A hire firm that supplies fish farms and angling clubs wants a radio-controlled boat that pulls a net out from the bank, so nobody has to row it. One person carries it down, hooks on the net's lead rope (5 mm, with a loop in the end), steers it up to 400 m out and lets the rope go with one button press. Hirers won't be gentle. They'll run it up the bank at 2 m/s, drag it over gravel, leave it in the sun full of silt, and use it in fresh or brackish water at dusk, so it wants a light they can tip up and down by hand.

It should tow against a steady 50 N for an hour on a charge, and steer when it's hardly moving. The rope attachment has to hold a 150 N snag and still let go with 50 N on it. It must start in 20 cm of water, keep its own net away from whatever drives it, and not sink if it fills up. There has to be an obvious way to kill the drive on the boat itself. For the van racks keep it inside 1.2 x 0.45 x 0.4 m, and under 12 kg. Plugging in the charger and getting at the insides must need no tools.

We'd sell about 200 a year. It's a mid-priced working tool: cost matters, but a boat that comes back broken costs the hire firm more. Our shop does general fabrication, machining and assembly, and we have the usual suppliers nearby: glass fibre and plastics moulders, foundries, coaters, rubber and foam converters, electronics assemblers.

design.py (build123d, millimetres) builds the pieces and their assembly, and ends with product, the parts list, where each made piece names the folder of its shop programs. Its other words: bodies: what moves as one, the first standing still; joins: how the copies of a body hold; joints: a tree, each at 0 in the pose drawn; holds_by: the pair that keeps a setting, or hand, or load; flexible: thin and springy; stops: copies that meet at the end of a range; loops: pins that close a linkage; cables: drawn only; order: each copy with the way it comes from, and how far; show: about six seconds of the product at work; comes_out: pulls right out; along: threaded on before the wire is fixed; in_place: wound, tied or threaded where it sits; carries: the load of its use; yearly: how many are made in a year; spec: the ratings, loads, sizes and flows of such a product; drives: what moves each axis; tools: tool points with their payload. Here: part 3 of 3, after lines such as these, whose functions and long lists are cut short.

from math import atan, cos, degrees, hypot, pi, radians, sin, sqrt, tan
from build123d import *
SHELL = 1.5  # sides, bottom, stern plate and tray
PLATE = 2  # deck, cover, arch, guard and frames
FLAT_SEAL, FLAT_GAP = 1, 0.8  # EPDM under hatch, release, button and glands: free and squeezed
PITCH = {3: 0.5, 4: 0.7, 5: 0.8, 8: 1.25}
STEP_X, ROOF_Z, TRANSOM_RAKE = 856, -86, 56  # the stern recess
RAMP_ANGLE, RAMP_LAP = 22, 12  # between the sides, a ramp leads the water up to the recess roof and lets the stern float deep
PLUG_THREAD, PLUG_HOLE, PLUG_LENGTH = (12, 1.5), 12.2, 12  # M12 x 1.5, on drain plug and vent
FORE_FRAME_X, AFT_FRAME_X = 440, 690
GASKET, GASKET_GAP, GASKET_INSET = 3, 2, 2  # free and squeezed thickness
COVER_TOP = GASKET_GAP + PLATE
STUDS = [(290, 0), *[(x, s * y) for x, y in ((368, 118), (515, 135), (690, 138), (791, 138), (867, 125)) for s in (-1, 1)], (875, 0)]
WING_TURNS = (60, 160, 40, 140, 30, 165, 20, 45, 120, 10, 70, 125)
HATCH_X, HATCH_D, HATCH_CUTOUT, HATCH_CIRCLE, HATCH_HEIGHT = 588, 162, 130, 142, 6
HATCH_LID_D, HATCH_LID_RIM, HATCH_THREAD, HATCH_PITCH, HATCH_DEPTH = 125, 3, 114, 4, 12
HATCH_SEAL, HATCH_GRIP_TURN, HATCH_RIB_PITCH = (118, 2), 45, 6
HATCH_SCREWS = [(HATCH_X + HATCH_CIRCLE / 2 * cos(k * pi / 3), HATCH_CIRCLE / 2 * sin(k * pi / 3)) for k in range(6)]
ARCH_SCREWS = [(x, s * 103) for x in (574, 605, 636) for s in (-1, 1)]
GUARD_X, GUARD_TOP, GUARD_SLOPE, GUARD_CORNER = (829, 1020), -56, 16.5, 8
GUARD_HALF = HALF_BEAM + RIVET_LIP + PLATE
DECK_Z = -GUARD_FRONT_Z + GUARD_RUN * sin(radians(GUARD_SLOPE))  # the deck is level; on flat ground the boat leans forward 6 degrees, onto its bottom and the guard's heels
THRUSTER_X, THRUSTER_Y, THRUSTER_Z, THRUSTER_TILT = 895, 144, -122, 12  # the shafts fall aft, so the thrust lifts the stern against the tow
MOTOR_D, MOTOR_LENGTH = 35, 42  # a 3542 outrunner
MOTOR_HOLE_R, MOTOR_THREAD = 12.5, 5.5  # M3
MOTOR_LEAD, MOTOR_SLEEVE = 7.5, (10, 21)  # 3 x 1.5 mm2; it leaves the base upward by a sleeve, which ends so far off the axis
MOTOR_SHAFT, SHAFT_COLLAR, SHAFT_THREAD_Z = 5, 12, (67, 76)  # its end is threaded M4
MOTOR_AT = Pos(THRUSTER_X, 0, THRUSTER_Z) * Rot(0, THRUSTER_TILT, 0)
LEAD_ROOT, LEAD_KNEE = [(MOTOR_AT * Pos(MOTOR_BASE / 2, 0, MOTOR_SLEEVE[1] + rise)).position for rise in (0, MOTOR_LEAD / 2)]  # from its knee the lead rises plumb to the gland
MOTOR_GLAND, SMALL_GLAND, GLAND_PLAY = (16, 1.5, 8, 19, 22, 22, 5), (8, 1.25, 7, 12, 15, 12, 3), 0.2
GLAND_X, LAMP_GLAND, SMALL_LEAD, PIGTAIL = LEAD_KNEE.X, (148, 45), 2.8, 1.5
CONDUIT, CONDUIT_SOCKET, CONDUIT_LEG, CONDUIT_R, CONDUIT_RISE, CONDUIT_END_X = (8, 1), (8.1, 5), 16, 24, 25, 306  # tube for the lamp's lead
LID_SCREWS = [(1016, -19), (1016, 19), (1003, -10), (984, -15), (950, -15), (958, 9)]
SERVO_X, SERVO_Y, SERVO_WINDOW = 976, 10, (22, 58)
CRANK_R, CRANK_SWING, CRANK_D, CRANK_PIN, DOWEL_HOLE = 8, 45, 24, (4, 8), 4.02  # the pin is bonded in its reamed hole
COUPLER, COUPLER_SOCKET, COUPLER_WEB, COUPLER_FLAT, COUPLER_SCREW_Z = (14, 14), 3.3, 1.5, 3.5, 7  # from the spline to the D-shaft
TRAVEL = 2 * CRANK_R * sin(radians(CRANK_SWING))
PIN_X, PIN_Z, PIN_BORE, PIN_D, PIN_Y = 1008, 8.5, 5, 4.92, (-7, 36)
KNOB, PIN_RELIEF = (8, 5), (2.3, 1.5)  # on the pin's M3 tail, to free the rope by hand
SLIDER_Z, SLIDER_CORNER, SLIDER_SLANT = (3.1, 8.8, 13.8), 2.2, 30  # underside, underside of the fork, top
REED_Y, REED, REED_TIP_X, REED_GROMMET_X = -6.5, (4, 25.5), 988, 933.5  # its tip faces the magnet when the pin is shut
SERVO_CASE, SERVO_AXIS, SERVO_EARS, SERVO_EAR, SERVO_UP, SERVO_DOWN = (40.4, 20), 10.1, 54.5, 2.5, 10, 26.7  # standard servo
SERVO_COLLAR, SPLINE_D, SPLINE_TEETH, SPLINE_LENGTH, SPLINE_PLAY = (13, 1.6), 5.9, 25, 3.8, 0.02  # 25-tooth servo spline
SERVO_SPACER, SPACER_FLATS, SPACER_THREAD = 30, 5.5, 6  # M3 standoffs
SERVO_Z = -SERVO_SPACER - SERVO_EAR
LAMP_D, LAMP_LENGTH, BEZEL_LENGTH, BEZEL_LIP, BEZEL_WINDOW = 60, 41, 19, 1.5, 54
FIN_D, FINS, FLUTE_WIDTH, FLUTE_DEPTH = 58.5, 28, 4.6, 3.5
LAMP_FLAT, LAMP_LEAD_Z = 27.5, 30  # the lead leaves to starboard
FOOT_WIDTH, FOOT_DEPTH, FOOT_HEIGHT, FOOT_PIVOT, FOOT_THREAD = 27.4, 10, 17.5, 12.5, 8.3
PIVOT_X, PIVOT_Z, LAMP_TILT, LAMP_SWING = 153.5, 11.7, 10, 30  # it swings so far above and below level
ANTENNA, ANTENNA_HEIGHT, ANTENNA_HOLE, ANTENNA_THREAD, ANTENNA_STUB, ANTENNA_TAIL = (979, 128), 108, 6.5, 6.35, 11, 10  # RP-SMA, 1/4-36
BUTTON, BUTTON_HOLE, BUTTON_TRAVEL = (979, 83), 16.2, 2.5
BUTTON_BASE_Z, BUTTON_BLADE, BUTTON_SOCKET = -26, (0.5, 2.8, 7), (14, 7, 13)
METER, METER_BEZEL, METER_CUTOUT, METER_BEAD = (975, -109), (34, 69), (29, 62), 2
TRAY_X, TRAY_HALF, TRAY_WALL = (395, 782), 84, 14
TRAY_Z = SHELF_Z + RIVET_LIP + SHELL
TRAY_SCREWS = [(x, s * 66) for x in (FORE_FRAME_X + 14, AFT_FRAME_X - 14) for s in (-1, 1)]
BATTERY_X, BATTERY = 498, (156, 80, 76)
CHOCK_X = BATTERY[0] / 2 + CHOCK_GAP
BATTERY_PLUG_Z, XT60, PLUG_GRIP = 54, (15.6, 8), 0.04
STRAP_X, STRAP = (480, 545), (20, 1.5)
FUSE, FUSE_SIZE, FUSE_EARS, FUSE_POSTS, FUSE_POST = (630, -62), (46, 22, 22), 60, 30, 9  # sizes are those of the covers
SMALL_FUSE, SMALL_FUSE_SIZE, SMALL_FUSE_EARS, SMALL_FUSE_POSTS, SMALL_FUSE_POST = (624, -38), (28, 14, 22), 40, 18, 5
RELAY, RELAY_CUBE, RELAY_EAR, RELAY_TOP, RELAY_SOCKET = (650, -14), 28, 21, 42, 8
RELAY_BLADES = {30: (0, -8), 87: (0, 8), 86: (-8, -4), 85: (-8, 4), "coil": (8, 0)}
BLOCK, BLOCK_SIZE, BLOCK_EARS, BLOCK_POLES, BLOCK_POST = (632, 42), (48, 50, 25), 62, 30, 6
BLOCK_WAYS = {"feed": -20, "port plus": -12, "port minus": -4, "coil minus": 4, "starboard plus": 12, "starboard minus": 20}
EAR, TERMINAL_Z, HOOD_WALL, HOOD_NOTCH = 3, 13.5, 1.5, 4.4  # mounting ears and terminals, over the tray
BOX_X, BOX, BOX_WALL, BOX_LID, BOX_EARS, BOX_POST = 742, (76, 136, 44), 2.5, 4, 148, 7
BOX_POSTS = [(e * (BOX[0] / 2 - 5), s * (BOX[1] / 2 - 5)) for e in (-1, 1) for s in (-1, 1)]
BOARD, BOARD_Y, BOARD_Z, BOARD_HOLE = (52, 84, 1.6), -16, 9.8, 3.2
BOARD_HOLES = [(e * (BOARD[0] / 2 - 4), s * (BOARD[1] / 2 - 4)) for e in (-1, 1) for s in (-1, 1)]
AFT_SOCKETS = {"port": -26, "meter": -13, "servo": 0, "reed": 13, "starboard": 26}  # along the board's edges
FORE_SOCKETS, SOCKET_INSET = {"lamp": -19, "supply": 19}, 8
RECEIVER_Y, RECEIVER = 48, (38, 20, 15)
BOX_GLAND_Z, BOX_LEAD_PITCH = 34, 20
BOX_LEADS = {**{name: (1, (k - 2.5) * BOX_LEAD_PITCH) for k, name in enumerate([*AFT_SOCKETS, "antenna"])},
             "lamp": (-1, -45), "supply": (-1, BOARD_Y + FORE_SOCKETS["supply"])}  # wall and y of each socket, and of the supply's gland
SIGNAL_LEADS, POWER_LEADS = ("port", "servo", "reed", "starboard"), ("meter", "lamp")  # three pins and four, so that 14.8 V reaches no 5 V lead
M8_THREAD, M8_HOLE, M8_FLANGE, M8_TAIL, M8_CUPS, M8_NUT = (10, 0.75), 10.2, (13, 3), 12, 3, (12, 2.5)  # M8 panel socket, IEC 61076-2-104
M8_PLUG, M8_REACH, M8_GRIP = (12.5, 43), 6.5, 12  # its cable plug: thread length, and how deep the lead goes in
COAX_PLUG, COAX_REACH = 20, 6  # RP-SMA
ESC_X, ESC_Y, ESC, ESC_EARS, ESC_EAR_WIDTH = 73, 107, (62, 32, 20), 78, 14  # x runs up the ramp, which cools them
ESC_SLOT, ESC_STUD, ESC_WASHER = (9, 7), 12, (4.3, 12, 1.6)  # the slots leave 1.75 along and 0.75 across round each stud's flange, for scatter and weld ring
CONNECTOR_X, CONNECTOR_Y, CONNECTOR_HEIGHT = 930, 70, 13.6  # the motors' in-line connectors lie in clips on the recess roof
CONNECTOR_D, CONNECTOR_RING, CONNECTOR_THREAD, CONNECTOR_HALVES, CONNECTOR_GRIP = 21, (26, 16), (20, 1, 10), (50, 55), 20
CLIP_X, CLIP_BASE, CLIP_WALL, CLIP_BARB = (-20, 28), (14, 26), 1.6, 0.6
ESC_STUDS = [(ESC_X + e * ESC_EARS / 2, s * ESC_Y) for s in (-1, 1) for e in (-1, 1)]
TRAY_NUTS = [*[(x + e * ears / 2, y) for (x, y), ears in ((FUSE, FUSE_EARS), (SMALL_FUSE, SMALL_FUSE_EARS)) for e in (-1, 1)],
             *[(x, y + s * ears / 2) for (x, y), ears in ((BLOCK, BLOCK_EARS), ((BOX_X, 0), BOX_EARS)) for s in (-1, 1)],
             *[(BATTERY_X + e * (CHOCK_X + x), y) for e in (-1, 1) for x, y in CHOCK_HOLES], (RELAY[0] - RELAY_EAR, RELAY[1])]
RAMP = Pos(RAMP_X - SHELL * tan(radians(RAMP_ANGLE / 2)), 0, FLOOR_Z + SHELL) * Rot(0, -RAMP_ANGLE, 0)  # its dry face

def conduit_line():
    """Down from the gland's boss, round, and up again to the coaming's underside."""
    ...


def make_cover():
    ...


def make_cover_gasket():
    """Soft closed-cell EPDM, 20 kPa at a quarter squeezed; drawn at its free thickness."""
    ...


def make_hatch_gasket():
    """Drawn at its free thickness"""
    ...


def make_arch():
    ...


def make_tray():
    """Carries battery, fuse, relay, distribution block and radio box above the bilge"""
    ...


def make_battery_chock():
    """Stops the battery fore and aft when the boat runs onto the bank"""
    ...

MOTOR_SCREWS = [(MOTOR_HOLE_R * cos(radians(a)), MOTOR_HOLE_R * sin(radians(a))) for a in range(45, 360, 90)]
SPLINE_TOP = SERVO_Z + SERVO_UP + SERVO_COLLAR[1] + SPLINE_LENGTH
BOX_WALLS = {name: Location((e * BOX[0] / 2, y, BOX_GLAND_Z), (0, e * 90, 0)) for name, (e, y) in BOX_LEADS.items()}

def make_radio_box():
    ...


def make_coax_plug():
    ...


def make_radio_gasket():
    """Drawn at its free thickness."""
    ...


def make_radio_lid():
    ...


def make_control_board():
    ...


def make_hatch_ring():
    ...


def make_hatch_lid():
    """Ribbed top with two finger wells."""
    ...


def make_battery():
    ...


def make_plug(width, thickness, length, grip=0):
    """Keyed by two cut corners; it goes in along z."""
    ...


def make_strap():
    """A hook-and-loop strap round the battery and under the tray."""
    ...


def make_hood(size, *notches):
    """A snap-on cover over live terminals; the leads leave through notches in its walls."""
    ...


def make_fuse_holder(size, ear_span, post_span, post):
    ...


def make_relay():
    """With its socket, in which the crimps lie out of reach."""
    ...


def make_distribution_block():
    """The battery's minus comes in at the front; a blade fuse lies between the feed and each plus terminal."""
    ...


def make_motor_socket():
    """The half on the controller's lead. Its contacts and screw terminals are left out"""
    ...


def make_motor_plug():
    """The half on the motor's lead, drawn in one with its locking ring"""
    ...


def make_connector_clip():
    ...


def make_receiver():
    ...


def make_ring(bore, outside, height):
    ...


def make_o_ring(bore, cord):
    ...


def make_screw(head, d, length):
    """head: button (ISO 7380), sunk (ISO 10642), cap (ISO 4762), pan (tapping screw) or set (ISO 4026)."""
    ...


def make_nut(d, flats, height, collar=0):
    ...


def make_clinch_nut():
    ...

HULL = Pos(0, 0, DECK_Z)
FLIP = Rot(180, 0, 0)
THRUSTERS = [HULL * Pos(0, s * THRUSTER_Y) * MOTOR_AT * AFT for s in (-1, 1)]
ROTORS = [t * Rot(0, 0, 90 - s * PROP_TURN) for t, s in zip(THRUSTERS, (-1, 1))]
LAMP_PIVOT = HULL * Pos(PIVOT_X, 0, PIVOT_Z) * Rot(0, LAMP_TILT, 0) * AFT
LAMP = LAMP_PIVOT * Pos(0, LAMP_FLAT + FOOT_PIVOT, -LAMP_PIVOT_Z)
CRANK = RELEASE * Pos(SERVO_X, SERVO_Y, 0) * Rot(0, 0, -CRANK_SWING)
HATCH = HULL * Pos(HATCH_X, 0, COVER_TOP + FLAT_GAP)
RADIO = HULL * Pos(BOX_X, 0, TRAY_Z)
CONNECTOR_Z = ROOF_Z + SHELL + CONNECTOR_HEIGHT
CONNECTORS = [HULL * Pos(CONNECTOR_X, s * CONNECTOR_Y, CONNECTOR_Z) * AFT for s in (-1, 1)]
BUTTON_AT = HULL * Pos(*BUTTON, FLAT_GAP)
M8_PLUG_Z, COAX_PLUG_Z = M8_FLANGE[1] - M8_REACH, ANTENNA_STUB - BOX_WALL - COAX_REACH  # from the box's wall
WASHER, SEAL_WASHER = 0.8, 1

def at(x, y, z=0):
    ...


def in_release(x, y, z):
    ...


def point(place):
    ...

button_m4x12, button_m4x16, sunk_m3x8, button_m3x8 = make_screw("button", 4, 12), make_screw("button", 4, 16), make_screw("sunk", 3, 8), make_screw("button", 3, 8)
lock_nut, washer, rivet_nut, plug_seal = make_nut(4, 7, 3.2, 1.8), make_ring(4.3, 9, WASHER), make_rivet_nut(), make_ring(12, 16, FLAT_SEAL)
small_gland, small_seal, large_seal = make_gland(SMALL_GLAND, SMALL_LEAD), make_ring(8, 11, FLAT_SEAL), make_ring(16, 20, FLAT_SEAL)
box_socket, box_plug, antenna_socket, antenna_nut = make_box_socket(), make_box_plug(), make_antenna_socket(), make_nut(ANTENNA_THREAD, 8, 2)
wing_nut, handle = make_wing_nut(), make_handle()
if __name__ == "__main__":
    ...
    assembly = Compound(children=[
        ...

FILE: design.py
        *[HULL * RAMP * Pos(x, y, EAR) * make_ring(*ESC_WASHER) for x, y in ESC_STUDS],  # Controller washer
        *[HULL * RAMP * Pos(x, y, EAR + ESC_WASHER[2]) * lock_nut for x, y in ESC_STUDS],  # Controller nut
        *[at(CONNECTOR_X + x, s * CONNECTOR_Y, ROOF_Z + SHELL) * make_connector_clip() for s in (-1, 1) for x in CLIP_X],  # Connector clip
        *[c * make_motor_socket() for c in CONNECTORS],  # Motor socket
        *[c * make_motor_plug() for c in CONNECTORS],  # Motor plug
        at(0, 0, TRAY_Z) * make_tray(),  # Tray-1
        *[at(x, y, TRAY_Z) * button_m4x12 for x, y in TRAY_SCREWS],  # Tray screw
        *[at(x, y, TRAY_Z - SHELL) * FLIP * make_clinch_nut() for x, y in TRAY_NUTS],  # Clinch nut
        *[at(x, y, TRAY_Z + EAR) * button_m3x8 for x, y in TRAY_NUTS],  # Unit screw
        at(*FUSE, TRAY_Z) * make_fuse_holder(FUSE_SIZE, FUSE_EARS, FUSE_POSTS, FUSE_POST),  # Fuse holder-1
        at(*FUSE, TRAY_Z) * make_hood(FUSE_SIZE, (-FUSE_SIZE[0] / 2, 0), (FUSE_SIZE[0] / 2, 0), (-FUSE_POSTS / 2, FUSE_SIZE[1] / 2)),  # Fuse cover-1
        at(*SMALL_FUSE, TRAY_Z) * make_fuse_holder(SMALL_FUSE_SIZE, SMALL_FUSE_EARS, SMALL_FUSE_POSTS, SMALL_FUSE_POST),  # Control fuse holder-1
        at(*SMALL_FUSE, TRAY_Z) * make_hood(SMALL_FUSE_SIZE, (SMALL_FUSE_SIZE[0] / 2, 0), (-SMALL_FUSE_POSTS / 2, -SMALL_FUSE_SIZE[1] / 2)),  # Control fuse cover-1
        *[at(BATTERY_X, 0, TRAY_Z) * Rot(0, 0, turn) * Pos(CHOCK_X, 0) * make_battery_chock() for turn in (180, 0)],  # Battery chock
        at(*RELAY, TRAY_Z) * make_relay(),  # Relay-1
        at(*BLOCK, TRAY_Z) * make_distribution_block(),  # Distribution block-1
        at(*BLOCK, TRAY_Z) * make_hood(BLOCK_SIZE, (-BLOCK_SIZE[0] / 2, 0), *[(BLOCK_SIZE[0] / 2, y) for y in BLOCK_WAYS.values()]),  # Block cover-1
        RADIO * make_radio_box(),  # Radio box-1
        RADIO * BOX_WALLS["supply"] * small_seal,  # Box gland seal-1
        RADIO * BOX_WALLS["supply"] * Pos(0, 0, FLAT_GAP) * small_gland,  # Box gland-1
        RADIO * BOX_WALLS["supply"] * Pos(0, 0, -BOX_WALL) * FLIP * make_nut(SMALL_GLAND[0], *SMALL_GLAND[-2:]),  # Box gland nut-1
        *[RADIO * BOX_WALLS[name] * box_socket for name in SIGNAL_LEADS],  # Signal socket
        *[RADIO * BOX_WALLS[name] * box_socket for name in POWER_LEADS],  # Power socket
        *[RADIO * BOX_WALLS[name] * Pos(0, 0, -BOX_WALL) * FLIP * make_nut(M8_THREAD[0], *M8_NUT) for name in SIGNAL_LEADS + POWER_LEADS],  # Socket nut
        *[RADIO * BOX_WALLS[name] * Pos(0, 0, M8_PLUG_Z) * box_plug for name in SIGNAL_LEADS],  # Signal plug
        *[RADIO * BOX_WALLS[name] * Pos(0, 0, M8_PLUG_Z) * box_plug for name in POWER_LEADS],  # Power plug
        RADIO * BOX_WALLS["antenna"] * Pos(0, 0, -BOX_WALL) * antenna_socket,  # Coax socket-1
        RADIO * BOX_WALLS["antenna"] * antenna_nut,  # Coax nut-1
        RADIO * BOX_WALLS["antenna"] * Pos(0, 0, COAX_PLUG_Z) * make_coax_plug(),  # Coax plug-1
        RADIO * Pos(0, BOARD_Y, BOARD_Z) * make_control_board(),  # Control board-1
        *[RADIO * Pos(x, BOARD_Y + y, BOARD_Z + BOARD[2]) * make_screw("pan", 2.9, 9.5) for x, y in BOARD_HOLES],  # Board screw
        RADIO * Pos(0, RECEIVER_Y, EAR) * make_receiver(),  # Receiver-1
        RADIO * Pos(0, 0, BOX[2]) * make_radio_gasket(),  # Radio gasket-1
        RADIO * Pos(0, 0, BOX[2] + FLAT_GAP) * make_radio_lid(),  # Radio lid-1
        *[RADIO * Pos(x, y, BOX[2] + FLAT_GAP + BOX_LID) * make_screw("pan", 2.9, 13) for x, y in BOX_POSTS],  # Radio lid screw
        at(BATTERY_X, 0, TRAY_Z) * make_battery(),  # Battery-1
        *[at(x, 0, TRAY_Z) * make_strap() for x in STRAP_X],  # Strap
        at(BATTERY_X + BATTERY[0] / 2 + 3, 0, TRAY_Z + BATTERY_PLUG_Z) * Rot(0, 90, 0) * make_plug(*XT60, 18, PLUG_GRIP),  # Battery plug-1

        at(0, 0, GASKET_GAP) * make_cover(),  # Cover-1
        at(0, 0, GASKET_GAP) * make_cover_gasket(),  # Cover gasket-1
        at(HATCH_X, 0, COVER_TOP) * make_hatch_gasket(),  # Hatch gasket-1
        HATCH * make_hatch_ring(),  # Hatch ring-1
        HATCH * Pos(0, 0, HATCH_HEIGHT - HATCH_LID_RIM - 0.8) * make_o_ring(*HATCH_SEAL),  # Hatch O-ring-1
        HATCH * Rot(0, 0, HATCH_GRIP_TURN) * make_hatch_lid(),  # Hatch lid-1
        *[at(x, y, COVER_TOP + FLAT_GAP + HATCH_HEIGHT - 0.5) * make_screw("sunk", 4, 16) for x, y in HATCH_SCREWS],  # Hatch screw
        at(0, 0, COVER_TOP) * make_arch(),  # Arch-1
        *[at(x, y, COVER_TOP + PLATE) * button_m4x12 for x, y in ARCH_SCREWS],  # Arch screw

        *[at(x, y, GASKET_GAP) * FLIP * make_ring(4.1, 7.2, SEAL_WASHER) for x, y in HATCH_SCREWS + ARCH_SCREWS],  # Sealing washer
        *[at(x, y, GASKET_GAP - SEAL_WASHER) * FLIP * lock_nut for x, y in HATCH_SCREWS + ARCH_SCREWS],  # Cover lock nut
        *[at(x, y, COVER_TOP) * washer for x, y in STUDS],  # Cover washer
        *[at(x, y, COVER_TOP + WASHER) * Rot(0, 0, turn) * wing_nut for (x, y), turn in zip(STUDS, WING_TURNS)],  # Wing nut
    ])


# ======== The product ========

def each(name, count, first=1):
    return [f"{name}-{k}" for k in range(first, first + count)]


def made(name, material, finish, *threads):
    return {name: {"folder": name.lower().replace(" ", "_"), "material": material, "finish": finish, **({"threads": list(threads)} if threads else {})}}


def stainless(size, *names):
    return {name: {"bought": size, "material": "stainless steel 316", "finish": "stainless steel"} for name in names}


def unit(name, bought, material, finish, grams, *threads):
    return {name: {"bought": bought, "material": material, "finish": finish, "grams": grams, **({"threads": list(threads)} if threads else {})}}


def units(names, *sheet):
    return {k: v for name in names for k, v in unit(name, *sheet).items()}


def thread(male, d, pitch, start, end, place=(0, 0)):
    return {"male": male, "d": d, "pitch": pitch, "from": [*place, start], "to": [*place, end]}


def m8_pair(kind, pins):
    """A socket on the radio box, and its plug."""
    return {**unit(f"{kind} socket", f"circular connector M8 A, {pins} pins, panel, front mount, 3 A, IP67 with its O-ring", "brass", "nickel", 6.3,
                   thread(True, *M8_THREAD, 0, -M8_TAIL), thread(False, 8, 1, M8_FLANGE[1], M8_PLUG_Z - 0.5)),
            **unit(f"{kind} plug", f"circular cable plug M8 A, {pins} pins, straight, 3 A, IP67, screw terminals, for cable 2.5 to 3.5 mm", "PA6", "black plastic", 6, thread(True, 8, 1, 0, M8_REACH))}


def lead(d, finish, *corners, slack=()):
    """A cable along these corners (in the hull's coordinates), each rounded to over three diameters; `slack` is a free span that comes before them."""
    corners = [Vector(c) + Vector(0, 0, DECK_Z) for c in corners]
    ways = [(b - a).normalized() for a, b in zip(corners, corners[1:])]
    stops = [(corners[0], ways[0])]
    for corner, before, after in zip(corners[1:], ways, ways[1:]):
        back = 3.2 * d * tan(radians(before.get_angle(after)) / 2)
        stops += [(corner - before * back, before), (corner + after * back, after)] if back > 0.01 else [(corner, before)]
    stops.append((corners[-1], ways[-1]))
    return {"d": d, "finish": finish, "through": [*slack, *[["hull", [round(v, 2) for v in p], [round(v, 4) for v in w]] for p, w in stops]]}


def over(start, height, end):
    """From one terminal up, across and down to another."""
    return start, (*start[:2], height), (*end[:2], height), end


def put(copies, way, travel):
    return {"put": [copies] if isinstance(copies, str) else copies, "from": list(way), "travel": travel}


def inside(copy, *moves):
    """Brought in through the deck's opening; the moves lead from its place to below that opening."""
    return {"put": [copy], "path": [*map(list, moves), [0, 0, 150]]}


UP, DOWN, FORE, ASTERN, PORT, STARBOARD = (0, 0, 1), (0, 0, -1), (-1, 0, 0), (1, 0, 0), (0, -1, 0), (0, 1, 0)
SIDES = [(1, -1, "port", "Left propeller-1"), (2, 1, "starboard", "Right propeller-1")]
YELLOW, SHEET, BAR = "#f7d92a paint", "aluminium 5052-H32", "aluminium 6061-T6"
UP_RAMP, OFF_TRANSOM, OFF_GUARD = [point(Rot(0, angle, 0) * Pos(0, 0, 1)) for angle in (-RAMP_ANGLE, TRANSOM_RAKE, GUARD_SLOPE)]
UP_SHAFT, DOWN_SHAFT = [list(MOTOR_AT.x_axis.direction * e) for e in (-1, 1)]
MOTOR = "waterproof brushless outrunner motor 3542 for thrusters, 400 KV, 14.8 V 20 A, potted winding, water-lubricated bearings, cross-drilled 5 mm shaft with M4 end, moulded-in lead 3 x 1.5 mm2"
PROPELLER = "moulded three-blade model boat propeller, 60 mm, pitch 54, bore 5 with slot for a drive pin"
SERVO_NAME, LAMP_NAME = "waterproof hobby servo standard 60 g, digital, metal gears, 5 V 2 A, 1.5 N m", "sealed LED spotlight 60 mm with foot and lead, 4 LEDs, 9 to 30 V 6 W, IP67"
HATCH_NAME, BUTTON_NAME, METER_NAME = "screw-in marine deck plate 162, white", "panel push button 16 mm, latching, raised, 3 A, IP67", "battery meter, LCD, 8 to 63 V 5 mA, sealed front"
SOCKET_NAME, BOX_NAME = "RP-SMA bulkhead socket, IP67 with its O-ring, with 2.8 mm coax pigtail", "ABS enclosure 136 x 76 x 49 with ears and lid gasket, IP67"
FUSE_NAME, SMALL_FUSE_NAME = "MIDI fuse holder with cover and 40 A fuse, 32 V", "mini blade fuse holder with cover and 3 A fuse, 32 V"
LAMP_HEAD = ["Lamp housing-1", "LED module-1", "Reflector-1", "Lamp lens-1", "Lamp bezel-1", "Lamp foot-1"]
CONNECTOR_RATING = "3 poles, 25 A, IP68, keyed, screw lock, screw terminals, gland for cable 5 to 9 mm"
BLOCK_NAME = "blade fuse block with minus bus and cover, 60 A, 32 V, with two 20 A fuses"


def thruster_steps(n, propeller):
    return [{"group": f"thruster {n}", "steps": [
                {"put": [f"Motor stator-{n}", f"Motor bell-{n}"]}, put(f"Drive pin-{n}", ROTORS[n - 1].y_axis.direction, 15),
                put(f"Thruster bracket-{n}", UP_SHAFT, 50), put(each("Motor screw", 4, 4 * n - 3), UP_SHAFT, 15),
                put(propeller, DOWN_SHAFT, 35), put(f"Propeller washer-{n}", DOWN_SHAFT, 15), put(f"Propeller nut-{n}", DOWN_SHAFT, 15)]},
            put(f"@thruster {n}", DOWN, 70), put(each("Thruster screw", 4, 4 * n - 3), DOWN, 100)]


def in_box(copies, way):
    """Fitted from inside to the wall of the radio box that faces this way."""
    return {"put": copies, "path": [[-14 * v for v in way], [0, 0, 30]]}


def connector_steps(n):
    return [*[inside(clip, (0, 0, 20), (-130, 0, 0)) for clip in each("Connector clip", 2, 2 * n - 1)],
            {"group": f"connector {n}", "steps": [{"put": [f"Motor socket-{n}"]}, put(f"Motor plug-{n}", ASTERN, 15)]}, inside(f"@connector {n}", (0, 0, 16), (-135, 0, 0))]


# Terminals, in the hull's coordinates
post_z, plug_x, plug_z, socket_z, gland_z = TRAY_Z + TERMINAL_Z, BATTERY_X + BATTERY[0] / 2 + 12, TRAY_Z + BATTERY_PLUG_Z, TRAY_Z + BOARD_Z + BOARD[2] + 3, TRAY_Z + BOX_GLAND_Z
fuse_in, fuse_out = [(FUSE[0] + e * (FUSE_POSTS + FUSE_POST) / 2, FUSE[1], post_z) for e in (-1, 1)]
link = [(FUSE[0] - FUSE_POSTS / 2, y, post_z) for y in (FUSE[1] + FUSE_POST / 2, SMALL_FUSE[1] - SMALL_FUSE_POST / 2)]
small_out = (SMALL_FUSE[0] + (SMALL_FUSE_POSTS + SMALL_FUSE_POST) / 2, SMALL_FUSE[1], post_z)
blade = {number: (RELAY[0] + x, RELAY[1] + y, TRAY_Z + RELAY_TOP - RELAY_SOCKET) for number, (x, y) in RELAY_BLADES.items()}
minus_in = (BLOCK[0] - (BLOCK_POLES + BLOCK_POST) / 2, BLOCK[1], post_z)
outlet = {name: (BLOCK[0] + (BLOCK_POLES + BLOCK_POST) / 2, BLOCK[1] + y, post_z) for name, y in BLOCK_WAYS.items()}
servo_z, reed_z, receiver_z = FLAT_GAP + SERVO_Z + 4 - SERVO_DOWN, FLAT_GAP + PIN_Z, TRAY_Z + EAR + RECEIVER[2]
blade_z = FLAT_GAP + BUTTON_BASE_Z - BUTTON_BLADE[2]


def on_ramp(x, y, z=12):
    """x counts from the controllers' middle."""
    return tuple((RAMP * Pos(ESC_X + x, y, z)).position)


def from_plug(y, post):
    return (plug_x, y, plug_z), (plug_x + 19, y, plug_z), (plug_x + 5, post[1], plug_z), (plug_x + 5, *post[1:]), post


def from_post(post, height, reach=19):
    """Aft from under a cover, and up."""
    return post, (post[0] + reach, *post[1:]), (post[0] + reach, post[1], height)


def to_relay(number, height):
    return (*blade[number][:2], height), blade[number]


def to_controller(name, height, y):
    return *from_post(outlet[name], height), (AFT_FRAME_X + 10, y, height), on_ramp(-ESC[0] / 2 - 22, y), on_ramp(-ESC[0] / 2, y)


def from_board(name):
    """Up from a socket on the board."""
    x, y = BOX_X + BOX_LEADS[name][0] * (BOARD[0] / 2 - SOCKET_INSET), BOARD_Y + {**AFT_SOCKETS, **FORE_SOCKETS}[name]
    return (x, y, socket_z), (x, y, socket_z + 8)


def off_wall(name, *reaches):
    """Points on the axis of a socket or gland of the radio box, so far outside its wall."""
    e, y = BOX_LEADS[name]
    return [(BOX_X + e * (BOX[0] / 2 + reach), y, gland_z) for reach in reaches]


def from_box(name, reach=12):
    """Out of its plug on the radio box, to `reach` beyond it."""
    end = M8_PLUG_Z + M8_PLUG[1]
    return off_wall(name, end - M8_GRIP, end + reach)


def in_connector(side, *reaches):
    """Points on the axis of a motor's connector, so far astern of its joint."""
    return [(CONNECTOR_X + reach, side * CONNECTOR_Y, CONNECTOR_Z) for reach in reaches]


def along(place, line, count):
    """A cable's way along a line in the hull, short of its end."""
    return [["hull", point(place * Pos(line @ (k / count))), [round(v, 4) for v in line % (k / count)]] for k in range(count)]


def rising(corners, height):
    """These corners, and from the last of them up to this height."""
    return *corners, (*corners[-1][:2], height)


product = {
    "name": "Radio-controlled net-pulling boat",
    "yearly": 200,
    "pieces": {
        **{k: v for name in ("Deck", "Port side", "Starboard side", "Bottom", "Stern plate", "Fore frame", "Aft frame", "Coaming", "Handle pad", "Release pad", "Cover", "Arch", "Guard")
           for k, v in made(name, SHEET, YELLOW).items()},
        **made("Tray", SHEET, "aluminium"), **made("Cover gasket", "foam", "black foam"), **made("Bow float", "foam", "white foam"), **made("Side float", "foam", "white foam"),
        **made("Quarter float", "foam", "white foam"), **made("Battery chock", SHEET, "aluminium"), **made("Lamp boss", BAR, YELLOW), **made("Drain boss", BAR, YELLOW),
        **made("Gland boss", BAR, YELLOW), **made("Grille", BAR, YELLOW), **made("Lamp conduit", SHEET, YELLOW),
        **made("Hatch gasket", "rubber EPDM", "black rubber"), **made("Release gasket", "rubber EPDM", "black rubber"),
        **made("Thruster bracket", SHEET, "black anodised"),
        **made("Release body", BAR, "black anodised"), **made("Release lid", SHEET, "black anodised"), **made("Release crank", BAR, "red anodised"),
        **made("Release slider", "stainless steel 316", "stainless steel"), **made("Release pin", "stainless steel 316", "stainless steel"),
        **made("Control board", "FR4", "green"),
        **unit("Motor stator", MOTOR, "aluminium and potted copper", "black anodised", 92, *[thread(False, 3, PITCH[3], 0, MOTOR_THREAD, place) for place in MOTOR_SCREWS]),
        **unit("Motor bell", MOTOR, "stainless steel and neodymium", "black anodised", 62, thread(True, 4, PITCH[4], *SHAFT_THREAD_Z)),
        **unit("Left propeller", f"{PROPELLER}, left hand", "PA6-GF30", "black plastic", 6.1), **unit("Right propeller", f"{PROPELLER}, right hand", "PA6-GF30", "black plastic", 6.1),
        **unit("Drive pin", "slotted spring pin ISO 8752 1.5 x 10, stainless", "stainless spring steel 301", "stainless steel", 0.08),
        **unit("Handle", "die-cast aluminium bridge handle, centres 110, for M5", "aluminium", "aluminium", 65),
        **unit("Lamp housing", LAMP_NAME, "aluminium", "aluminium", 70), **unit("Lamp bezel", LAMP_NAME, "aluminium", "polished aluminium", 15), **unit("Lamp lens", LAMP_NAME, "PC", "clear", 6),
        **unit("LED module", LAMP_NAME, "aluminium", "white", 9), **unit("Reflector", LAMP_NAME, "PC", "chrome", 5),
        **unit("Lamp bracket", "slotted tilt bracket for a 60 mm spotlight, for an M8 bolt", "stainless steel 304", "stainless steel", 36),
        **unit("Lamp foot", LAMP_NAME, "aluminium", "aluminium", 12,
               *[{"male": False, "d": 4, "pitch": PITCH[4], "from": [s * FOOT_WIDTH / 2, 0, 0], "to": [s * (FOOT_WIDTH / 2 - FOOT_THREAD), 0, 0]} for s in (-1, 1)]),
        **unit("Radio box", BOX_NAME, "ABS", "grey plastic", 80), **unit("Radio lid", BOX_NAME, "ABS", "grey plastic", 35), **unit("Radio gasket", BOX_NAME, "silicone", "white rubber", 1.4),
        **unit("Servo case", SERVO_NAME, "PA6-GF30", "black plastic", 58.8),
        **unit("Servo output", SERVO_NAME, "brass", "brass", 1.2, thread(False, 3, PITCH[3], SPLINE_TOP - SERVO_Z, SERVO_UP + SERVO_COLLAR[1] - 1.5)),
        **unit("Reed switch", "potted reed sensor 4 x 25.5, 10 to 15 AT, 0.5 A", "PA6-GF30", "black plastic", 1),
        **unit("Hatch ring", HATCH_NAME, "ASA", "white plastic", 90, thread(False, HATCH_THREAD, HATCH_PITCH, HATCH_HEIGHT - HATCH_LID_RIM, -HATCH_DEPTH)),
        **unit("Hatch lid", HATCH_NAME, "ASA", "white plastic", 60, thread(True, HATCH_THREAD, HATCH_PITCH, HATCH_HEIGHT - HATCH_LID_RIM, 2 - HATCH_DEPTH)),
        **unit("Antenna", "whip antenna 2.4 GHz, RP-SMA", "TPU", "black plastic", 9, thread(False, ANTENNA_THREAD, 0.706, 0, 8)),
        **unit("Antenna socket", SOCKET_NAME, "brass", "brass", 4, thread(True, ANTENNA_THREAD, 0.706, 0, ANTENNA_STUB)),
        **unit("Coax socket", "RP-SMA bulkhead socket, IP67 with its O-ring, with 1.5 mm coax pigtail", "brass", "brass", 4, thread(True, ANTENNA_THREAD, 0.706, 0, ANTENNA_STUB)),
        **unit("Coax plug", "RP-SMA crimp plug for 2.8 mm coax, IP67", "brass", "brass", 3, thread(False, ANTENNA_THREAD, 0.706, 0, COAX_REACH)),
        **units(("Antenna nut", "Coax nut"), "nut 1/4-36 for an RP-SMA socket", "brass", "blackened steel", 0.4, thread(False, ANTENNA_THREAD, 0.706, 0, 2)),
        **unit("Button body", BUTTON_NAME, "PA6-GF30", "black plastic", 7, thread(True, 16, 1, 0, -15)), **unit("Button cap", BUTTON_NAME, "PC", "red plastic", 1.5),
        **unit("Button socket", "insulated push-on socket, 2 poles, for 2.8 x 0.5 blades, 3 A", "PA6", "black plastic", 2),
        **unit("Button nut", "panel nut M16 x 1", "brass", "nickel", 2.4, thread(False, 16, 1, 0, 3)),
        **unit("Meter case", METER_NAME, "PC", "black plastic", 20), **unit("Meter glass", METER_NAME, "glass", "#7f9596 plastic", 2),
        **unit("Meter sealant", "white marine silicone sealant", "silicone", "white rubber", 0.4),
        **unit("Battery", "lithium-ion battery pack 4S8P, 14.8 V 28 Ah, with 60 A protection board, thermistor and XT60 socket", "PVC", "blue plastic", 1700),
        **unit("Battery plug", "XT60 plug, 60 A", "PA6", "yellow plastic", 4),
        **unit("Motor socket", f"in-line cable socket, {CONNECTOR_RATING}", "PA6", "black plastic", 22, thread(True, *CONNECTOR_THREAD[:2], 0, CONNECTOR_THREAD[2])),
        **unit("Motor plug", f"in-line cable plug, {CONNECTOR_RATING}", "PA6", "black plastic", 26, thread(False, *CONNECTOR_THREAD[:2], 0, sum(CONNECTOR_THREAD[1:]))),
        "Connector clip": {"bought": "self-adhesive nylon snap clip for 21 mm, base 14 x 26", "material": "PA6", "finish": "black plastic", "grams": 1.6, "flexible": True},
        **m8_pair("Signal", 3), **m8_pair("Power", 4), **unit("Socket nut", "panel nut M10 x 0.75", "brass", "nickel", 1, thread(False, *M8_THREAD, 0, M8_NUT[1])),
        **unit("Strap", "hook-and-loop battery strap 20 x 400", "fabric", "black fabric", 6),
        **unit("Fuse holder", FUSE_NAME, "PA6-GF30", "black plastic", 40), **unit("Fuse cover", FUSE_NAME, "PA6", "black plastic", 6),
        **unit("Control fuse holder", SMALL_FUSE_NAME, "PA6-GF30", "black plastic", 8), **unit("Control fuse cover", SMALL_FUSE_NAME, "PA6", "black plastic", 3),
        **unit("Relay", "sealed relay 70 A with insulated socket, coil 9 to 18 V 0.15 A with flyback diode", "PBT-GF30", "black plastic", 48),
        **unit("Distribution block", BLOCK_NAME, "PA6-GF30", "dark grey plastic", 70), **unit("Block cover", BLOCK_NAME, "PC", "clear", 12),
        **unit("Speed controller", "brushless speed controller 40 A, 11 to 17 V, reversible, potted, with stall cut-off and a current limit set to 20 A", "aluminium", "blue anodised", 75),
        **unit("Receiver", "radio receiver 2.4 GHz, 6 channels, PPM, 5 V 50 mA", "ABS", "black plastic", 9),
        **unit("Gland", "nylon cable gland M16 x 1.5, cable 4.5 to 10 mm, IP68", "PA6", "black plastic", 6, thread(True, *MOTOR_GLAND[:2], 0, -MOTOR_GLAND[2])),
        **unit("Gland nut", "gland locknut M16 x 1.5", "PA6", "black plastic", 1.3, thread(False, *MOTOR_GLAND[:2], 0, MOTOR_GLAND[-1])),
        **units(("Gland seal", "Button seal"), "flat sealing ring 16 x 20 x 1", "rubber EPDM", "black rubber", 0.1),
        **units(("Lamp gland", "Box gland"), "nylon cable gland M8 x 1.25, cable 2 to 4 mm, IP68", "PA6", "black plastic", 1.8, thread(True, *SMALL_GLAND[:2], 0, -SMALL_GLAND[2])),
        **unit("Box gland nut", "gland locknut M8 x 1.25", "PA6", "black plastic", 0.3, thread(False, *SMALL_GLAND[:2], 0, SMALL_GLAND[-1])),
        **units(("Lamp gland seal", "Box gland seal"), "flat sealing ring 8 x 11 x 1", "rubber EPDM", "black rubber", 0.05),
        **unit("Drain plug", "screw plug DIN908 M12x1.5, stainless, hexagon socket 6", "stainless steel 316", "stainless steel", 13.4, thread(True, *PLUG_THREAD, 0, -PLUG_LENGTH)),
        **unit("Vent", "membrane breather vent M12 x 1.5, IP68, 4 l/min at 7 kPa", "PA6", "black plastic", 2, thread(True, *PLUG_THREAD, 0, 2 - PLUG_LENGTH)),
        **unit("Vent nut", "gland locknut M12 x 1.5", "PA6", "black plastic", 1, thread(False, *PLUG_THREAD, 0, 5)),
        **units(("Drain seal", "Vent seal"), "flat sealing ring 12 x 16 x 1", "rubber EPDM", "black rubber", 0.1),
        **unit("Deck grommet", "rubber sealing grommet for a 5 mm hole, 2 mm panel, cables of 2.5 to 3", "rubber EPDM", "black rubber", 0.2),
        **units(("Side rivet nut", "Roof rivet nut", "Frame rivet nut"), "watertight closed-end blind rivet nut M4, flat head with seal, aluminium", "aluminium", "aluminium", 0.7, thread(False, 4, PITCH[4], -3, -12)),
        **unit("Reed bush", "silicone cable bush 2.8 x 4.3 x 8", "silicone", "black rubber", 0.1),
        **unit("Pin bush", "plastic plain bush 5 x 7 x 4, for wet running", "acetal (POM)", "white plastic", 0.1),
        **unit("Crank bush", "flanged plain bush 8 x 10 x 5.5, flange 15, plastic", "filled pa6 with solid lubricant", "dark grey plastic", 0.37),
        **unit("Cross pin", "slotted spring pin ISO 8752 2 x 10, stainless", "stainless spring steel 301", "stainless steel", 0.15),
        **unit("Servo coupler", "servo shaft coupler 14 x 14, 25-tooth spline to 8 mm D-bore, for an M4 set screw", "aluminium", "aluminium", 4.3,
               {"male": False, "d": 4, "pitch": PITCH[4], "from": [COUPLER[0] / 2, 0, COUPLER_SCREW_Z], "to": [COUPLER_FLAT, 0, COUPLER_SCREW_Z]}),
        **unit("Release knob", "knurled thumb nut M3, 8 x 5", "stainless steel 316", "stainless steel", 1.6, thread(False, 3, PITCH[3], 0, KNOB[1])),
        **unit("Sealing washer", "self-centring bonded sealing washer M4, 4.1 x 7.2 x 1", "stainless steel 316", "stainless steel", 0.2),
        **unit("Weld stud", "weld stud M4 x 12, ISO 13918 PT, aluminium AlMg3", SHEET, "aluminium", 0.4, thread(True, 4, PITCH[4], 1, ESC_STUD)),
        **unit("Controller washer", "thick washer DIN 7349 M4, 4.3 x 12 x 1.6, stainless", "stainless steel 316", "stainless steel", 1.25),
        **unit("Servo spacer", "brass standoff M3, male-female, hexagon 5.5 x 30, stud 6", "brass", "brass", 6.68,
               thread(True, 3, PITCH[3], 0.75, SPACER_THREAD), thread(False, 3, PITCH[3], -SERVO_SPACER, SPACER_THREAD - SERVO_SPACER)),
        "Hatch O-ring": {"bought": "ORING 118x2", "material": "rubber NBR"}, "Crank O-ring": {"bought": "ORING 8x1.2", "material": "rubber NBR"},
        "Magnet": {"bought": "MAGNET 4x2"}, "Friction washer": {"bought": "NYLON M4"},
        **stainless("ISO2338 4x8", "Crank pin"), **stainless("STUD M4x16", "Cover stud"), **stainless("DIN315 M4", "Wing nut"), **stainless("CLINCH M3", "Clinch nut"),
        **stainless("ISO7380 M4x12", "Guard screw", "Tray screw", "Arch screw"), **stainless("ISO7380 M4x10", "Pivot screw"), **stainless("ISO4017 M8x16", "Lamp bolt"),
        **stainless("ISO7380 M3x6", "Crank screw"), **stainless("ISO7380 M3x8", "Unit screw", "Motor screw", "Servo screw"), **stainless("ISO7380 M4x16", "Thruster screw"),
        **stainless("ISO7380 M3x12", "Release foot screw"),
        **stainless("ISO10642 M3x8", "Pad screw", "Release lid screw"), **stainless("ISO10642 M3x25", "Release screw"),
        **stainless("ISO10642 M4x16", "Hatch screw"), **stainless("ISO4762 M5x16", "Handle screw"), **stainless("ISO4026 M4x4", "Coupler screw"),
        **stainless("TAPPING 2.9x9.5", "Board screw"), **stainless("TAPPING 2.9x13", "Radio lid screw"),
        **stainless("ISO10511 M4", "Cover lock nut", "Controller nut", "Propeller nut"), **stainless("DIN137 M4", "Wave washer"),
        **stainless("ISO7089 M4", "Cover washer", "Propeller washer"), **stainless("ISO7089 M3", "Servo washer"), **stainless("ISO7089 M8", "Lamp bolt washer"),
    },
    "bodies": {
        "hull": ["Bottom-1"],
        **{f"{side} rotor": [f"Motor bell-{n}", f"Drive pin-{n}", propeller, f"Propeller washer-{n}", f"Propeller nut-{n}"] for n, _, side, propeller in SIDES},
        "crank": ["Servo output-1", "Servo coupler-1", "Crank screw-1", "Coupler screw-1", "Release crank-1", "Crank pin-1"],
        "bolt": ["Release slider-1", "Release pin-1", "Release knob-1", "Cross pin-1", "Magnet-1"],
        "lamp": [*LAMP_HEAD, *each("Friction washer", 2), *each("Wave washer", 2), *each("Pivot screw", 2)],
        "hatch lid": ["Hatch lid-1"],
        "button": ["Button cap-1"],
    },
    # Machine screws without a lock nut are set with medium thread locker, which also seals the tapped holes in the deck's pads.
    "joins": [
        # TIG: the seams of shell, coaming, pads and bosses run unbroken, round the openings too; frames and conduit are stitched; the studs are discharge welded through a template
        *[[side, other, "weld"] for side in ("Port side-1", "Starboard side-1") for other in ("Bottom-1", "Stern plate-1", "Fore frame-1", "Aft frame-1", "Deck-1")],
        ["Port side-1", "Starboard side-1", "weld"],
        *[["Bottom-1", other, "weld"] for other in ("Stern plate-1", "Fore frame-1", "Aft frame-1")],
        *[["Stern plate-1", other, "weld"] for other in ("Drain boss-1", *each("Weld stud", 4))],
        *[["Deck-1", other, "weld"] for other in ("Stern plate-1", "Coaming-1", *each("Handle pad", 2), "Release pad-1", "Lamp boss-1", "Gland boss-1")],
        *[["Lamp conduit-1", other, "weld"] for other in ("Gland boss-1", "Coaming-1")],
        ["Guard-1", "Grille-1", "weld"],
        # Self-clinching: the sheet flows into an undercut in the shank
        *[[stud, "Coaming-1", "press"] for stud in each("Cover stud", len(STUDS))],
        *[[nut, "Tray-1", "press"] for nut in each("Clinch nut", len(TRAY_NUTS))],
        # Set from one side: the shank bulges behind the sheet and draws the head onto its seal
        *[[nut, sheet, "crimp"] for nuts, sheet in ((each("Side rivet nut", 2), "Port side-1"), (each("Side rivet nut", 2, 3), "Starboard side-1"), (each("Roof rivet nut", 8), "Stern plate-1"),
                                                    (each("Frame rivet nut", 2), "Fore frame-1"), (each("Frame rivet nut", 2, 3), "Aft frame-1")) for nut in nuts],
        *[[block, "Bottom-1", "glue"] for block in ("Bow float-1", *each("Side float", 2))], *[[block, "Stern plate-1", "glue"] for block in each("Quarter float", 2)],
        *[[f"Drive pin-{n}", f"Motor bell-{n}", "press"] for n in (1, 2)],
        ["Crank pin-1", "Release crank-1", "glue"], ["Magnet-1", "Release slider-1", "glue"], ["Reed switch-1", "Release body-1", "glue"],
        *[[bush, "Release body-1", "press"] for bush in ("Reed bush-1", "Crank bush-1", *each("Pin bush", 2))], ["Cross pin-1", "Release pin-1", "press"],
        ["Meter glass-1", "Meter case-1", "glue"], ["Meter case-1", "Deck-1", "snap"], ["Meter sealant-1", "Deck-1", "glue"], ["Cover gasket-1", "Cover-1", "glue"],
        ["Receiver-1", "Radio box-1", "glue"], *[[clip, "Stern plate-1", "glue"] for clip in each("Connector clip", 4)],  # double-sided tape
        *[[f"Motor {half}-{n}", f"Connector clip-{2 * n - k}", "snap"] for n in (1, 2) for half, k in (("socket", 1), ("plug", 0))],
        ["Battery plug-1", "Battery-1", "press"], ["Button socket-1", "Button body-1", "press"],  # held by their sprung contacts, and pulled by hand
        *[[strap, held, "tie"] for strap in each("Strap", 2) for held in ("Battery-1", "Tray-1")],  # closed by hook and loop
    ],
    "joints": [
        # The propellers count clockwise as seen from astern: ahead is minus to port and plus to starboard
        *[{"name": f"{side} propeller", "type": "hinge", "on": "hull", "moves": f"{side} rotor", "at": point(THRUSTERS[n - 1] * Pos(0, 0, MOTOR_LENGTH / 2)), "axis": UP_SHAFT} for n, _, side, _ in SIDES],
        {"name": "release", "type": "hinge", "on": "hull", "moves": "crank", "at": point(CRANK), "axis": [0, 0, 1], "range": [0, 2 * CRANK_SWING]},
        {"name": "release pin", "type": "slide", "on": "hull", "moves": "bolt", "at": point(in_release(PIN_X, 0, PIN_Z)), "axis": [0, 1, 0], "range": [0, TRAVEL]},
        {"name": "lamp tilt", "type": "hinge", "on": "hull", "moves": "lamp", "at": point(LAMP_PIVOT), "axis": [0, 1, 0], "range": [-LAMP_SWING - LAMP_TILT, LAMP_SWING - LAMP_TILT], "holds_by": ["Friction washer-1", "Lamp bracket-1"]},
        {"name": "hatch", "type": "screw", "on": "hull", "moves": "hatch lid", "at": point(HATCH), "axis": [0, 0, 1], "pitch": HATCH_PITCH, "range": [0, 1170], "comes_out": True},
        {"name": "power button", "type": "slide", "on": "hull", "moves": "button", "at": point(BUTTON_AT), "axis": [0, 0, -1], "range": [0, BUTTON_TRAVEL], "holds_by": ["Button cap-1", "Button body-1"]},
    ],
    "stops": [{"joint": "lamp tilt", "at": LAMP_SWING - LAMP_TILT, "between": ["Lamp foot-1", "Lamp bracket-1"]}],
    "loops": [{"between": ["bolt", "crank"], "type": "slot", "along": [1, 0, 0], "at": point(CRANK * Pos(CRANK_R, 0, SLIDER_Z[1] + 1.5)), "axis": [0, 0, 1]}],
    "drives": [
        # 400 KV gives 0.024 N m an ampere: 14 A for good, 20 A at the controller's limit; with 0.11 ohm, 5300 rpm under load and about 35 N of thrust each
        *[{"joint": f"{side} propeller", "by": [f"Motor stator-{n}", f"Motor bell-{n}"], "rated": 0.33, "peak": 0.48, "speed": 31800} for n, _, side, _ in SIDES],
        {"joint": "release", "by": ["Servo case-1", "Servo output-1"], "rated": 0.5, "peak": 1.5, "speed": 300},
    ],
    "tools": [{"on": "Release pin-1", "at": point(in_release(PIN_X, 0, PIN_Z)), "payload_kg": 5}],
    "carries": [{"on": ["Release pin-1"], "newtons": 150, "way": [1, 0, 0]}],
    # Battery rail, 14.8 V, 28 A, 40 A at the peak: pack with its protection board, XT60 plug, 40 A fuse, 70 A relay, fuse block (4 mm2). All terminals are covered.
    # Control rail, 14.8 V, 1.4 A: from the battery side of the 40 A fuse by a short link to a 3 A fuse, and through the red button to the relay's coil and the board (0.5 mm2).
    # So a fault in a drive leaves radio, lamp and release alive.
    # Stop: the button drops the relay, so it cuts both drives and the board.
    # Thrusters, 14 A each: a 20 A fuse of its own in the block, a controller that limits at 20 A (2.5 mm2), its lead, a sealed 25 A connector, and the motor's lead (3 x 1.5 mm2) through a gland.
    # Board, behind its own 2 A fuse: feeds the meter and, through a transistor, the lamp (0.4 A).
    # 5 V rail, 3 A, from the board's regulator: servo (2 A stalled), receiver and mixer.
    # Signals: antenna to receiver by coax; receiver to board by PPM; board to both controllers and the servo; reed switch to board.
    # If the reed switch hasn't answered within a second, the mixer sends the servo back, so a stall doesn't last.
    # Each lead from the hull ends in a plug on the box, wired after the lead is through its gland, conduit or grommet; inside, a pigtail joins its socket to the board.
    # Sheathed leads and pigtails of two or three cores are drawn without their crimps and XH plugs
    "cables": [
        lead(4, "red rubber", *from_plug(-4, fuse_in)),
        lead(4, "black rubber", *from_plug(4, minus_in)),
        lead(4, "red rubber", *from_post(fuse_out, -52), *to_relay(30, -52)),
        lead(4, "red rubber", *from_post(outlet["feed"], -52), *to_relay(87, -52)),
        *[lead(3.4, finish, *to_controller(f"{side} {pole}", height, s * (ESC_Y + shift)))
          for _, s, side, _ in SIDES for pole, finish, height, shift in (("plus", "red rubber", -46, -11), ("minus", "black rubber", -41, 11))],
        lead(3.4, "red rubber", *link),
        lead(1.8, "red rubber", *from_post(small_out, -27, 12), (830, BUTTON[1] - 8, -27), (900, BUTTON[1], -46), (BUTTON[0] - 4, BUTTON[1], -46), (BUTTON[0] - 4, BUTTON[1], blade_z)),
        lead(1.8, "yellow rubber", (BUTTON[0] + 4, BUTTON[1], blade_z), (BUTTON[0] + 4, BUTTON[1], -52), (900, BUTTON[1], -52), (830, BUTTON[1] - 8, -31), *to_relay(86, -31)),
        lead(1.8, "black rubber", *from_post(outlet["coil minus"], -36), *to_relay(85, -36)),
        lead(SMALL_LEAD, "black rubber", *from_board("supply"), *rising(off_wall("supply", -20, 26), -57), *to_relay("coil", -57)),  # its two cores end on the coil's terminals
        *[lead(MOTOR_LEAD, "black rubber", *[on_ramp(ESC[0] / 2 + x, s * (ESC_Y - 11)) for x in (0, 14)], *in_connector(s, -66, CONNECTOR_GRIP - CONNECTOR_HALVES[0])) for s in (-1, 1)],
        # The loop in a motor's lead lets its connector be lifted from its clips and unscrewed
        *[lead(MOTOR_LEAD, "black rubber", *in_connector(s, CONNECTOR_HALVES[1] - CONNECTOR_GRIP, 82), (CONNECTOR_X + 82, s * THRUSTER_Y, -50), (GLAND_X, s * THRUSTER_Y, -33),
               *[(p.X, s * THRUSTER_Y, p.Z) for p in (LEAD_KNEE, LEAD_ROOT)]) for s in (-1, 1)],
        *[lead(SMALL_LEAD, "white rubber", *from_box(side, 20), (840, s * CONNECTOR_Y, -78), on_ramp(15, s * CONNECTOR_Y), on_ramp(15, s * (ESC_Y - ESC[1] / 2))) for _, s, side, _ in SIDES],
        lead(SMALL_LEAD, "black rubber", *from_box("meter", 35), (900, -60, -30), (*METER, -30), (*METER, -17)),
        lead(SMALL_LEAD, "orange rubber", *from_box("servo"), (SERVO_X - 25, 42, servo_z), (SERVO_X, 42, servo_z), (SERVO_X, SERVO_Y + SERVO_AXIS + 0.8, servo_z)),
        lead(SMALL_LEAD, "red rubber", *from_box("reed", 40), (REED_GROMMET_X, REED_Y, gland_z), (REED_GROMMET_X, REED_Y, reed_z), (REED_TIP_X - REED[1], REED_Y, reed_z)),
        lead(SMALL_LEAD, "grey rubber", *rising(off_wall("antenna", COAX_PLUG_Z + COAX_PLUG, 35), -22), (*ANTENNA, -22), (*ANTENNA, -PLATE - ANTENNA_TAIL)),
        *[lead(PIGTAIL, "white rubber", *from_board(name), *off_wall(name, -27, -M8_TAIL - M8_CUPS)) for name in SIGNAL_LEADS + POWER_LEADS],
        lead(PIGTAIL, "grey rubber", *rising([(BOX_X + 10, BOX_LEADS["antenna"][1], receiver_z)], gland_z), *off_wall("antenna", -BOX_WALL - ANTENNA_TAIL)),
        lead(2.6, "white rubber", *over((BOX_X, RECEIVER_Y, receiver_z), gland_z, (BOX_X, BOARD_Y + BOARD[1] / 2 - SOCKET_INSET, socket_z))),
        # The gland grips the lamp's lead, which is pushed through the conduit from the deck; the bow above it follows the lamp's swing
        lead(SMALL_LEAD, "white rubber", *[(CONDUIT_END_X + x, LAMP_GLAND[1], (conduit_line() @ 1).Z) for x in (0, 20)], (TRAY_X[0], -78, -18), (415, -78, -104), (590, -78, -104),
             (610, -78, gland_z), (652, -78, gland_z), *from_box("lamp")[::-1],
             slack=[*[["lamp", point(LAMP * Pos(x, 0, LAMP_LEAD_Z)), [0, 1, 0]] for x in (LAMP_D / 2 - FLUTE_DEPTH, LAMP_D / 2)],
                    ["hull", point(at(*LAMP_GLAND, FLAT_GAP + SMALL_GLAND[4])), list(DOWN)], *along(at(*LAMP_GLAND), conduit_line(), 16)]),
    ],
    "order": [
        {"put": ["Bottom-1"]},
        {"group": "stern", "steps": [{"put": ["Stern plate-1"]}, put(each("Weld stud", 4), UP_RAMP, 140), put("Drain boss-1", OFF_TRANSOM, 20)]},
        put("@stern", UP, 140), put(["Fore frame-1", "Aft frame-1"], UP, 140),
        put("Port side-1", PORT, 200), put("Starboard side-1", STARBOARD, 200),
        {"group": "deck", "steps": [{"put": ["Deck-1"]}, put("Coaming-1", DOWN, 15), put([*each("Handle pad", 2), "Release pad-1", "Lamp boss-1", "Gland boss-1"], DOWN, 20),
                                    put("Lamp conduit-1", DOWN, 20), put(each("Cover stud", len(STUDS)), DOWN, 25)]},
        put("@deck", UP, 30),
        put(each("Side rivet nut", 2), PORT, 20), put(each("Side rivet nut", 2, 3), STARBOARD, 20), put(each("Roof rivet nut", 8), DOWN, 80), put(each("Frame rivet nut", 4), UP, 150),
        *[put(copy, OFF_TRANSOM, 30) for copy in ("Drain seal-1", "Drain plug-1", "Vent seal-1", "Vent-1")], inside("Vent nut-1", [-12 * v for v in OFF_TRANSOM], (-200, 0, 0)),
        put("Lamp bracket-1", UP, 20), put("Lamp bolt washer-1", UP, 30), put("Lamp bolt-1", UP, 30),
        put("Lamp gland seal-1", UP, 20), put("Lamp gland-1", UP, 20),
        inside("Bow float-1", (35, 0, 4), (0, 0, 14.5), (257, 0, 0)),
        *[inside(f"Side float-{n}", (0, 0, 3), (0, -s * 60, 0)) for n, s, _, _ in SIDES],
        *[inside(f"{name}-{n}", (0, 0, 12), (-120, -s * 60, 0)) for n, s, _, _ in SIDES for name in ("Gland seal", "Gland")], put(each("Gland nut", 2), DOWN, 80),
        *[inside(f"Quarter float-{n}", (0, 0, 12), (0, -s * 60, 0)) for n, s, _, _ in SIDES],
        *thruster_steps(1, "Left propeller-1"), *thruster_steps(2, "Right propeller-1"),
        {"group": "guard", "steps": [{"put": ["Guard-1"]}, put("Grille-1", OFF_GUARD, 120)]},
        put("@guard", DOWN, 150), put(each("Guard screw", 2), PORT, 20), put(each("Guard screw", 2, 3), STARBOARD, 20),
        inside("Antenna socket-1", (0, 0, -20), (-200, -60, 0)), put("Antenna nut-1", UP, 20), put("Antenna-1", UP, 20),
        put("Button seal-1", UP, 20), put(["Button body-1", "Button cap-1"], UP, 45), inside("Button nut-1", (0, 0, -36), (-200, 0, 0)), inside("Button socket-1", (0, 0, -10), (-200, 0, 0)),
        put(["Meter case-1", "Meter glass-1"], UP, 30), {"put": ["Meter sealant-1"], "in_place": "poured"}, put("Deck grommet-1", UP, 20),
        {"group": "crank", "steps": [{"put": ["Release crank-1"]}, put("Crank pin-1", UP, 10)]},
        {"group": "slider", "steps": [{"put": ["Release slider-1"]}, put("Magnet-1", FORE, 30)]},

        {"group": "servo", "steps": [{"put": ["Servo case-1", "Servo output-1"]}, put("Servo coupler-1", UP, 10), put("Crank screw-1", UP, 25)]},
        # The crank goes in first, and its shaft centres the servo; the coupler's screw is tightened with the crank held down on its bush
        {"group": "release", "steps": [
            {"put": ["Release body-1"]}, put("Pin bush-1", STARBOARD, 35), put("Pin bush-2", STARBOARD, 10), put("Crank O-ring-1", UP, 25), put("Crank bush-1", UP, 25), put("@crank", UP, 35),
            put(each("Servo spacer", 4), DOWN, 15), put("@servo", DOWN, 35), put(each("Servo washer", 4), DOWN, 35), put(each("Servo screw", 4), DOWN, 50),
            put("Coupler screw-1", point(Rot(0, 0, -CRANK_SWING) * Pos(1, 0, 0)), 15), put("@slider", UP, 20), put("Release pin-1", STARBOARD, 45), put("Cross pin-1", UP, 15), put("Release knob-1", STARBOARD, 10),
            put("Reed switch-1", FORE, 55), put("Reed bush-1", FORE, 15), put("Release lid-1", UP, 10), put(each("Release lid screw", len(LID_SCREWS)), UP, 15)]},
        put("Release gasket-1", UP, 20), put("@release", UP, 70), put([*each("Release screw", 3), "Release foot screw-1"], UP, 35),
        put(LAMP_HEAD, UP, 30), put(each("Friction washer", 2), FORE, 50),
        *[put(f"{name}-{n}", (0, s, 0), 15) for n, s, _, _ in SIDES for name in ("Wave washer", "Pivot screw")],
        put(each("Handle", 2), UP, 20), put(each("Handle screw", 4), UP, 55),
        *[put(each(name, count), UP_RAMP, 160) for name, count in (("Speed controller", 2), ("Controller washer", 4), ("Controller nut", 4))],
        *connector_steps(1), *connector_steps(2),
        {"group": "radio", "steps": [
            {"put": ["Radio box-1"]}, put(["Control board-1", "Receiver-1"], UP, 50), put(each("Board screw", 4), UP, 50),
            put("Box gland seal-1", FORE, 15), put(["Box gland-1", "Power socket-2"], FORE, 20), in_box(["Box gland nut-1", "Socket nut-6"], FORE),
            put([*each("Signal socket", 4), "Power socket-1"], ASTERN, 20), in_box([*each("Socket nut", 5), "Coax socket-1"], ASTERN), put("Coax nut-1", ASTERN, 15),
            put("Radio gasket-1", UP, 20), put("Radio lid-1", UP, 20), put(each("Radio lid screw", 4), UP, 20)]},
        {"group": "tray", "steps": [
            {"put": ["Tray-1"]}, put(each("Clinch nut", len(TRAY_NUTS)), DOWN, 10), put(["Fuse holder-1", "Control fuse holder-1", *each("Battery chock", 2), "Relay-1", "Distribution block-1"], UP, 20),
            put("@radio", UP, 20), put(each("Unit screw", len(TRAY_NUTS)), UP, 60), put(["Fuse cover-1", "Control fuse cover-1", "Block cover-1"], UP, 40)]},
        put("@tray", UP, 150), put(each("Tray screw", 4), UP, 150),
        *[inside(plug, (10, 0, 0)) for plug in (*each("Signal plug", 4), "Power plug-1", "Coax plug-1")], inside("Power plug-2", (-10, 0, 0)),
        put("Battery-1", UP, 150), {"put": each("Strap", 2), "in_place": "threaded"}, inside("Battery plug-1", (10, 0, 0)),
        {"group": "cover", "steps": [
            {"put": ["Cover-1"]}, put("Hatch gasket-1", UP, 10), put(["Hatch ring-1", "Arch-1"], UP, 25), put([*each("Hatch screw", 6), *each("Arch screw", 6)], UP, 140),
            put(each("Sealing washer", 12), DOWN, 20), put(each("Cover lock nut", 12), DOWN, 20), put("Cover gasket-1", DOWN, 20)]},
        put("@cover", UP, 30), put(each("Cover washer", len(STUDS)), UP, 20), put(each("Wing nut", len(STUDS)), UP, 20),
        put("Hatch O-ring-1", UP, 140), put("Hatch lid-1", UP, 140),
    ],
    "show": [
        {"move": {"power button": BUTTON_TRAVEL}, "seconds": 0.3},
        {"light": True, "move": {"lamp tilt": -12}, "seconds": 0.7},
        {"move": {"port propeller": -1440, "starboard propeller": 1440}, "seconds": 2, "steady": True},
        {"move": {"port propeller": -1800, "starboard propeller": 1800, "release": 2 * CRANK_SWING}, "seconds": 0.8},
        {"move": {"port propeller": -1080, "starboard propeller": 2520}, "seconds": 1.2, "steady": True},
        {"move": {"port propeller": -1800, "starboard propeller": 3240, "release": 0, "lamp tilt": 0}, "seconds": 1},
    ],
    "spec": {
        "size": [1054, 2 * GUARD_HALF, None],
        "grams": 9900,
        "volts": 14.8, "watts": 380, "run_hours": 1,  # while it tows; 420 W at full throttle
        "work": [{"drive": "release", "by": "motor", "out": "release pin", "travel": TRAVEL, "newtons": 42, "rated": 500}],  # friction of rope and guides under a pull of 50 N, dry and dirty
    },
}
